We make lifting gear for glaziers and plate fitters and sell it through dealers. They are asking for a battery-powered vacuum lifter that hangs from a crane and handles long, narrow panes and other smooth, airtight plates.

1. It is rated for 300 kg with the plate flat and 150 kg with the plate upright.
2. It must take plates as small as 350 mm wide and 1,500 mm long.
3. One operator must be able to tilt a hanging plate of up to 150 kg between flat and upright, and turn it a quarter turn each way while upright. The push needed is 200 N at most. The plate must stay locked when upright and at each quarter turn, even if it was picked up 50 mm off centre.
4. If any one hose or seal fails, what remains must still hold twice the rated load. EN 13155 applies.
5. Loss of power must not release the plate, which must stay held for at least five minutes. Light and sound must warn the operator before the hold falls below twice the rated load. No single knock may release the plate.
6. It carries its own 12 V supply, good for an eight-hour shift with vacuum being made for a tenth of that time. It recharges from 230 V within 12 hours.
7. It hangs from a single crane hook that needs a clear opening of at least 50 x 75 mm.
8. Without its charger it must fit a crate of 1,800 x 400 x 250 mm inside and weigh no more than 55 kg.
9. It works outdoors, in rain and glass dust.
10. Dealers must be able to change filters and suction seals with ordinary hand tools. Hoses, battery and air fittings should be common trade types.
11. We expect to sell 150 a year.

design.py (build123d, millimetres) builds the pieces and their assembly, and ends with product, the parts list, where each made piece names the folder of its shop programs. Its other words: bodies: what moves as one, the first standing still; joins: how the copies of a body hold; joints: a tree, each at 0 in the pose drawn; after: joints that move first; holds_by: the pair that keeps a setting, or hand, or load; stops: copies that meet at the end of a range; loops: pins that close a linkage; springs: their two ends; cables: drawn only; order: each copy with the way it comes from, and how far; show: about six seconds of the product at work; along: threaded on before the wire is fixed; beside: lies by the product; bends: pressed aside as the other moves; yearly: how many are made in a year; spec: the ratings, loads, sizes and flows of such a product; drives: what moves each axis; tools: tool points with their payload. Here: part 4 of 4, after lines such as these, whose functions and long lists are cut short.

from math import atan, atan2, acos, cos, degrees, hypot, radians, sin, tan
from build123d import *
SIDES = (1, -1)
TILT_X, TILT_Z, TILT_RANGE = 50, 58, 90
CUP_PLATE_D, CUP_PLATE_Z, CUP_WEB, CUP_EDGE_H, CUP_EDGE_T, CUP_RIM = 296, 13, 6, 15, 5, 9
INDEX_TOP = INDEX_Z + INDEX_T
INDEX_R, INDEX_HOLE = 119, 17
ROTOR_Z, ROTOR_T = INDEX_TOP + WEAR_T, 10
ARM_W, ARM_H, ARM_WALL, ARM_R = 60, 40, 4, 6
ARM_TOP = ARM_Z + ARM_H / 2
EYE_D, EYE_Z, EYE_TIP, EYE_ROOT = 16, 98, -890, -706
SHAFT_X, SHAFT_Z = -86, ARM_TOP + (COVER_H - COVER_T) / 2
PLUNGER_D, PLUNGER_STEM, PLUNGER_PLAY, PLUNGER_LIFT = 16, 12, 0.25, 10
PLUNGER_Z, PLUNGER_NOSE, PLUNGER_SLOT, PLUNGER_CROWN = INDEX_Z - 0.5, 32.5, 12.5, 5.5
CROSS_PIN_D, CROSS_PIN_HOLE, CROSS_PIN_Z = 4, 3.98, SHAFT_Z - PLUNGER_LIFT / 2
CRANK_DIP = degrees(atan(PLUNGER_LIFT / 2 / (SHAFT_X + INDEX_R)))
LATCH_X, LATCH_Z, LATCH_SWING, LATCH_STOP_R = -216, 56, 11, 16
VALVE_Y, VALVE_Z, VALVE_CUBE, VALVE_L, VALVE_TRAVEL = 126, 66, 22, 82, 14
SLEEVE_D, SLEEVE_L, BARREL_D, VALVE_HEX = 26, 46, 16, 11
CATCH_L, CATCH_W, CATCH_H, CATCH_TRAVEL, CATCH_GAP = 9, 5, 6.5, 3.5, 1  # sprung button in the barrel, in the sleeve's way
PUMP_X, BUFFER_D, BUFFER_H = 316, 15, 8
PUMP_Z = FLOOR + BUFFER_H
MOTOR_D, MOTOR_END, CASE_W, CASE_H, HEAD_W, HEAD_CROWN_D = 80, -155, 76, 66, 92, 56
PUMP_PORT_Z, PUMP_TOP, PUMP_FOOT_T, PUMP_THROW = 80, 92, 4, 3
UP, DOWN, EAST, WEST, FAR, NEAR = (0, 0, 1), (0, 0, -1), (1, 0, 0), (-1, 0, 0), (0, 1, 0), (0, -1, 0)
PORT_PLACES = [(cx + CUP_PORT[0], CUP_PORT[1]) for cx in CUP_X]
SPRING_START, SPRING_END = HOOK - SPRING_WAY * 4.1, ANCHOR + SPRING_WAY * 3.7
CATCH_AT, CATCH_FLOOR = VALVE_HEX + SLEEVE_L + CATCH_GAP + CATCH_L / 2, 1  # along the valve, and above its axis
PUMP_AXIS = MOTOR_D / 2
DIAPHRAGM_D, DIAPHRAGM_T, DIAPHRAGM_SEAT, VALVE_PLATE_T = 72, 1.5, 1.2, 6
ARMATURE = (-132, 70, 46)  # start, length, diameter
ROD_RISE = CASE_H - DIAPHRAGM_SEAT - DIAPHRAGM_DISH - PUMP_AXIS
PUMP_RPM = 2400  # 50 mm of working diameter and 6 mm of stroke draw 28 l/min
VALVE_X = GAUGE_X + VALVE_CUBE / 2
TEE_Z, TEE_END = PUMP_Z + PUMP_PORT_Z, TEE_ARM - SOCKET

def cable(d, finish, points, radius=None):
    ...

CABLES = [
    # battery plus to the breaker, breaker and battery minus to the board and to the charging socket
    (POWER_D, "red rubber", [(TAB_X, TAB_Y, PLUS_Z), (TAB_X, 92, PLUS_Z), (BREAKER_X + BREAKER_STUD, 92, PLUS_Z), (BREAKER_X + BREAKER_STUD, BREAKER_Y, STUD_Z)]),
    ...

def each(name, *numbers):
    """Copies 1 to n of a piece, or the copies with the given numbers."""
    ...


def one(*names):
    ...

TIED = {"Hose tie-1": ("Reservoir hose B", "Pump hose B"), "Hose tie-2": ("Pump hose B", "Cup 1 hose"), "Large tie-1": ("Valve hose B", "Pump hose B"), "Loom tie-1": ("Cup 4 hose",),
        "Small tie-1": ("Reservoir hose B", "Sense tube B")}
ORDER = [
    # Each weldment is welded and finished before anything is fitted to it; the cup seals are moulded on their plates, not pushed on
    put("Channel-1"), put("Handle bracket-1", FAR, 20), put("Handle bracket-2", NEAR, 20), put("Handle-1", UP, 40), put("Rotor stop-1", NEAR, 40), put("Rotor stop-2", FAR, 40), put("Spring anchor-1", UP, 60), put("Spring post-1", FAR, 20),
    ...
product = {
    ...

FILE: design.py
    "joins": [
        # MAG fillet welds on steel, but plug welds from outside at the latch ears; TIG on the reservoirs and the lock lever
        *[[f"Handle bracket-{k}", other, "weld"] for k in (1, 2) for other in one("Channel", "Handle")], ["Spring anchor-1", "Channel-1", "weld"], *[[f"Rotor stop-{k}", "Channel-1", "weld"] for k in (1, 2)],
        *[["Index plate-1", other, "weld"] for other in each("Lug", 4) + each("Side bar", 2)],
        *[[f"Leg cover-{(k + 1) // 2}", f"Lug-{k}", "weld"] for k in range(1, 5)], ["Side bar-1", "Lug-2", "weld"], ["Side bar-2", "Lug-4", "weld"],
        *[["Arm tube-1", other, "weld"] for other in one("Neck", "Rotor plate", "Arm cap", "Cover boss")], ["Eye-1", "Neck-1", "weld"], ["Neck cap-1", "Neck-1", "weld"], ["Lock shaft-1", "Lock lever-1", "weld"],
        *[["Latch bar-1", other, "weld"] for other in each("Latch ear", 2) + one("Latch lever", "Latch finger")],
        *[["Reservoir A-1", other, "weld"] for other in each("Reservoir cap", 2) + each("Reservoir foot", 2)],
        *[["Reservoir B-1", other, "weld"] for other in ["Reservoir cap-3", "Port cap-1"] + each("Reservoir foot", 3, 4)],
        *[[f"Cup seal-{k}", f"Cup plate-{k}", "overmould"] for k in range(1, 5)], *[[f"Cup screen-{k}", f"Cup seal-{k}", "snap"] for k in range(1, 5)],
        *[[f"Tilt bush-{k}", f"Lug-{k}", "press"] for k in range(1, 5)], ["Rotation bush-1", "Index plate-1", "press"], ["Cross pin-1", "Plunger-1", "press"],
        ["Spindle dowel-1", "Spindle-1", "press"],
        *[[insert, "Control box-1", "press"] for insert in each("Insert", 4)],  # knurled and melted in
        ["Charging plug-1", "Charging socket-1", "press"],  # held by its sprung contact, and pulled before a lift
        *[[grommet, "Channel-1", "snap"] for grommet in each("Grommet", 2)], ["Cable entry-1", "Control box-1", "snap"],
        ["Battery pad-1", "Channel-1", "glue"], *[[tie, f"{hose}-1", "tie"] for tie, hoses in TIED.items() for hose in hoses],
        *[[f"Gauge {a}-{k}", f"Gauge {b}-{k}", "press"] for k in (1, 2) for a, b in (("dial", "case"), ("window", "case"), ("pointer", "dial"))],
        # each hose is squeezed in its fittings by their cap nuts, collets or barbs, which can be undone
        *[[f"{hose}-1", end, "crimp"] for hose, ends in {
            "Valve hose A": ("Large union-1", "Reservoir elbow-1"), "Pump hose A": one("Pump tee", "Medium union"), "Valve hose B": ("Large union-2", "Hose reducer-1"),
            "Reservoir hose B": ("Hose reducer-1", "Medium union-2"), "Pump hose B": ("Pump tee-1", "Hose reducer-2"), "Return bend": ("Hose reducer-2", "Large union-3"),
            "Block hose A": one("Small union", "Twin elbow"), "Cup 3 hose": ("Cup elbow-2", "Twin elbow-1"), "Cup 1 hose": ("Small union-2", "Cup elbow-1"),
            "Cup 4 hose": ("Small union-3", "Cup elbow-3"), "Sense tube A": each("Sense elbow", 1, 3), "Sense tube B": each("Sense elbow", 2, 4)}.items() for end in ends]],
    "joints": [
        {"name": "tilt latch", "type": "hinge", "on": "frame", "moves": "latch", "at": [LATCH_X, 0, LATCH_Z], "axis": NEAR, "range": [0, LATCH_SWING]},
        {"name": "tilt", "type": "hinge", "on": "frame", "moves": "yoke", "at": [TILT_X, 0, TILT_Z], "axis": FAR, "range": [0, TILT_RANGE], "after": {"tilt latch": LATCH_SWING},
         "holds_by": ["Latch bar-1", "Side bar-1"]},  # it latches at 0, and a flat load holds it on the stop at 90; the latch is opened before a flat load is hoisted
        {"name": "rotation", "type": "hinge", "on": "yoke", "moves": "arm", "at": [0, 0, INDEX_TOP], "axis": UP, "after": {"lock lever": 2 * CRANK_DIP},
         "holds_by": ["Plunger-1", "Index plate-1"]},  # all round with the lever held, and only with the tilt latched; it locks at 0 and at 90 degrees each way
        {"name": "lock lever", "type": "hinge", "on": "arm", "moves": "lever", "at": [SHAFT_X, 0, SHAFT_Z], "axis": FAR, "range": [0, 2 * CRANK_DIP], "holds_by": "hand"},
        {"name": "plunger", "type": "slide", "on": "arm", "moves": "plunger", "at": [-INDEX_R, 0, ROTOR_Z], "axis": UP, "range": [0, PLUNGER_LIFT]},
        *[{"name": f"valve {c}", "type": "slide", "on": "frame", "moves": f"sleeve {c}", "at": [VALVE_X + VALVE_HEX, s * VALVE_Y, VALVE_Z], "axis": EAST, "range": [0, VALVE_TRAVEL],
           "after": {f"catch {c}": CATCH_TRAVEL}, "holds_by": [f"Valve sleeve-{k}", f"Valve body-{k}"]} for k, s, c in ((1, 1, "A"), (2, -1, "B"))],
        *[{"name": f"catch {c}", "type": "slide", "on": "frame", "moves": f"catch {c}", "at": [VALVE_X + CATCH_AT, s * VALVE_Y, VALVE_Z + BARREL_D / 2], "axis": DOWN, "range": [0, CATCH_TRAVEL],
           "holds_by": "hand"} for s, c in zip(SIDES, "AB")],
        {"name": "pump", "type": "hinge", "on": "frame", "moves": "pump rotor", "at": [PUMP_X + ARMATURE[0], 0, PUMP_Z + PUMP_AXIS], "axis": EAST},
        {"name": "pump eccentric", "type": "hinge", "on": "pump rotor", "moves": "pump rod", "at": [PUMP_X, PUMP_THROW, PUMP_Z + PUMP_AXIS], "axis": EAST}],
    "drives": [{"joint": "pump", "by": one("Pump body", "Pump rotor"), "rated": 0.17, "peak": 0.5, "speed": 6 * PUMP_RPM, "brake": False}],  # tilt and rotation are moved by hand
    "loops": [{"between": ["lever", "plunger"], "type": "slot", "at": [-INDEX_R, 0, CROSS_PIN_Z], "axis": FAR, "along": [cos(radians(CRANK_DIP)), 0, sin(radians(CRANK_DIP))]},
              {"between": ["frame", "pump rod"], "type": "slot", "at": [PUMP_X, 0, PUMP_Z + PUMP_AXIS + ROD_RISE + DIAPHRAGM_T / 2], "axis": EAST, "along": UP}],
    "bends": [one("Pump diaphragm", "Pump rod")],
    "stops": [
        *[{"joint": "tilt", "at": at, "between": ["Side bar-1", "Channel-1"]} for at in (0, TILT_RANGE)],
        *[{"joint": "tilt latch", "at": at, "between": ["Latch ear-1", "Stop screw-1"]} for at in (0, LATCH_SWING)],
        {"joint": "lock lever", "at": 0, "between": one("Crank", "Arm tube")}, {"joint": "lock lever", "at": 2 * CRANK_DIP, "between": one("Crank", "Lock cover")},
        *[{"joint": f"valve {c}", "at": at, "between": [f"Valve sleeve-{k}", f"Valve body-{k}"]} for k, c in ((1, "A"), (2, "B")) for at in (0, VALVE_TRAVEL)]],
    "springs": [
        {"copy": "Lock spring-1", "from": ["plunger", [-INDEX_R, 0, PLUNGER_Z + PLUNGER_NOSE]], "to": ["arm", [-INDEX_R, 0, ARM_TOP - ARM_WALL]]},
        {"copy": "Latch spring-1", "from": ["latch", list(SPRING_START)], "to": ["frame", list(SPRING_END)]}],
    # One rail: 12 V from the 7 Ah battery, through the 15 A breaker, to J1 on the board and to the charging socket (1 A).
    # Two branches leave J1 side by side, so that a blown pump fuse leaves the warning alive:
    # Pump motor, 5 A running and 15 A for the first 50 ms: 10 A fuse F1 and relay K1, plug J2, black 2 x 1 mm2 lead.
    # Control, 0.1 A, through fuse F2 and the power button (J7): the pump switches of A and B (J4, J3) in parallel call K1 from 72 to 77 kPa of vacuum;
    # the alarm switches (J6, J5) light their green lamps (J8, J9) above 68 kPa and sound the buzzer (J11) below; battery meter on J10. Grey 3 x 0.34 mm2 leads.
    # The pump switches watch the reservoirs. The alarm switches watch the cups, as the gauges do, through the sense tubes from the gauge blocks:
    # a valve that is left open puts out its lamp and sounds the buzzer.
    # Each kind of lead has a plug of its own: battery VH 2, pump VH 3, pump switches XH 2, alarm switches XH 3, button XH 4, lamps PH 2, meter PH 3, buzzer PH 4.
    # There is no stop button: switching off stops the pump, and the check valves keep the vacuum.
    "cables": [cable(*run) for run in CABLES],
    "order": ORDER,
    "tools": [{"on": "Channel-1", "at": [0, 0, 0], "payload_kg": 300}],  # flat; 150 kg upright
    "beside": ["Charger-1"],  # at rest the lifter stands on its cups; at work it hangs from a crane by its eye
    "show": [
        {"move": {"catch A": CATCH_TRAVEL, "catch B": CATCH_TRAVEL}, "seconds": 0.1}, {"move": {"valve A": VALVE_TRAVEL, "valve B": VALVE_TRAVEL}, "seconds": 0.2},
        {"move": {"valve A": 0, "valve B": 0}, "seconds": 0.2}, {"move": {"catch A": 0, "catch B": 0}, "seconds": 0.1},
        {"move": {"pump": 1080}, "seconds": 0.5, "steady": True}, {"light": True, "seconds": 0.2},
        {"move": {"tilt latch": LATCH_SWING}, "seconds": 0.3}, {"move": {"tilt": TILT_RANGE}, "seconds": 1.4}, {"move": {"tilt": 0}, "seconds": 1.2}, {"move": {"tilt latch": 0}, "seconds": 0.2},
        {"move": {"lock lever": 2 * CRANK_DIP}, "seconds": 0.3}, {"move": {"rotation": 90}, "seconds": 1}, {"move": {"rotation": -90}, "seconds": 1.4}, {"move": {"lock lever": 0}, "seconds": 0.2}],
    "spec": {
        "grams": 45000,
        "volts": 12, "watts": 60,
        # The crane pulls along the arm with 300 kg and the lifter's own weight; a load set 50 mm off centre turns the rotation lock
        "loads": [{"on": "Eye-1", "newtons": 3400, "way": WEST, "at": [EYE_TIP + EYE_D, 0, EYE_Z]}, {"joint": "rotation", "newton_metres": 150},
                  *[{"in": f"Reservoir {c}-1", "bar": 1} for c in "AB"]],  # it presses from outside
        # The flows run at 0.77 bar below the air outside
        "flows": [{"of": "air", "bar": 0.77, "in": [*PORT_PLACES[k], CUP_PLATE_Z + 3], "out": [PUMP_X - HEAD_W / 2 + 3, 0, TEE_Z], "open": {f"valve {c}": 0},
                   "shut": {f"catch {c}": CATCH_TRAVEL, f"valve {c}": VALVE_TRAVEL}, "bore": 4} for k, c in enumerate("BAAB")]}}
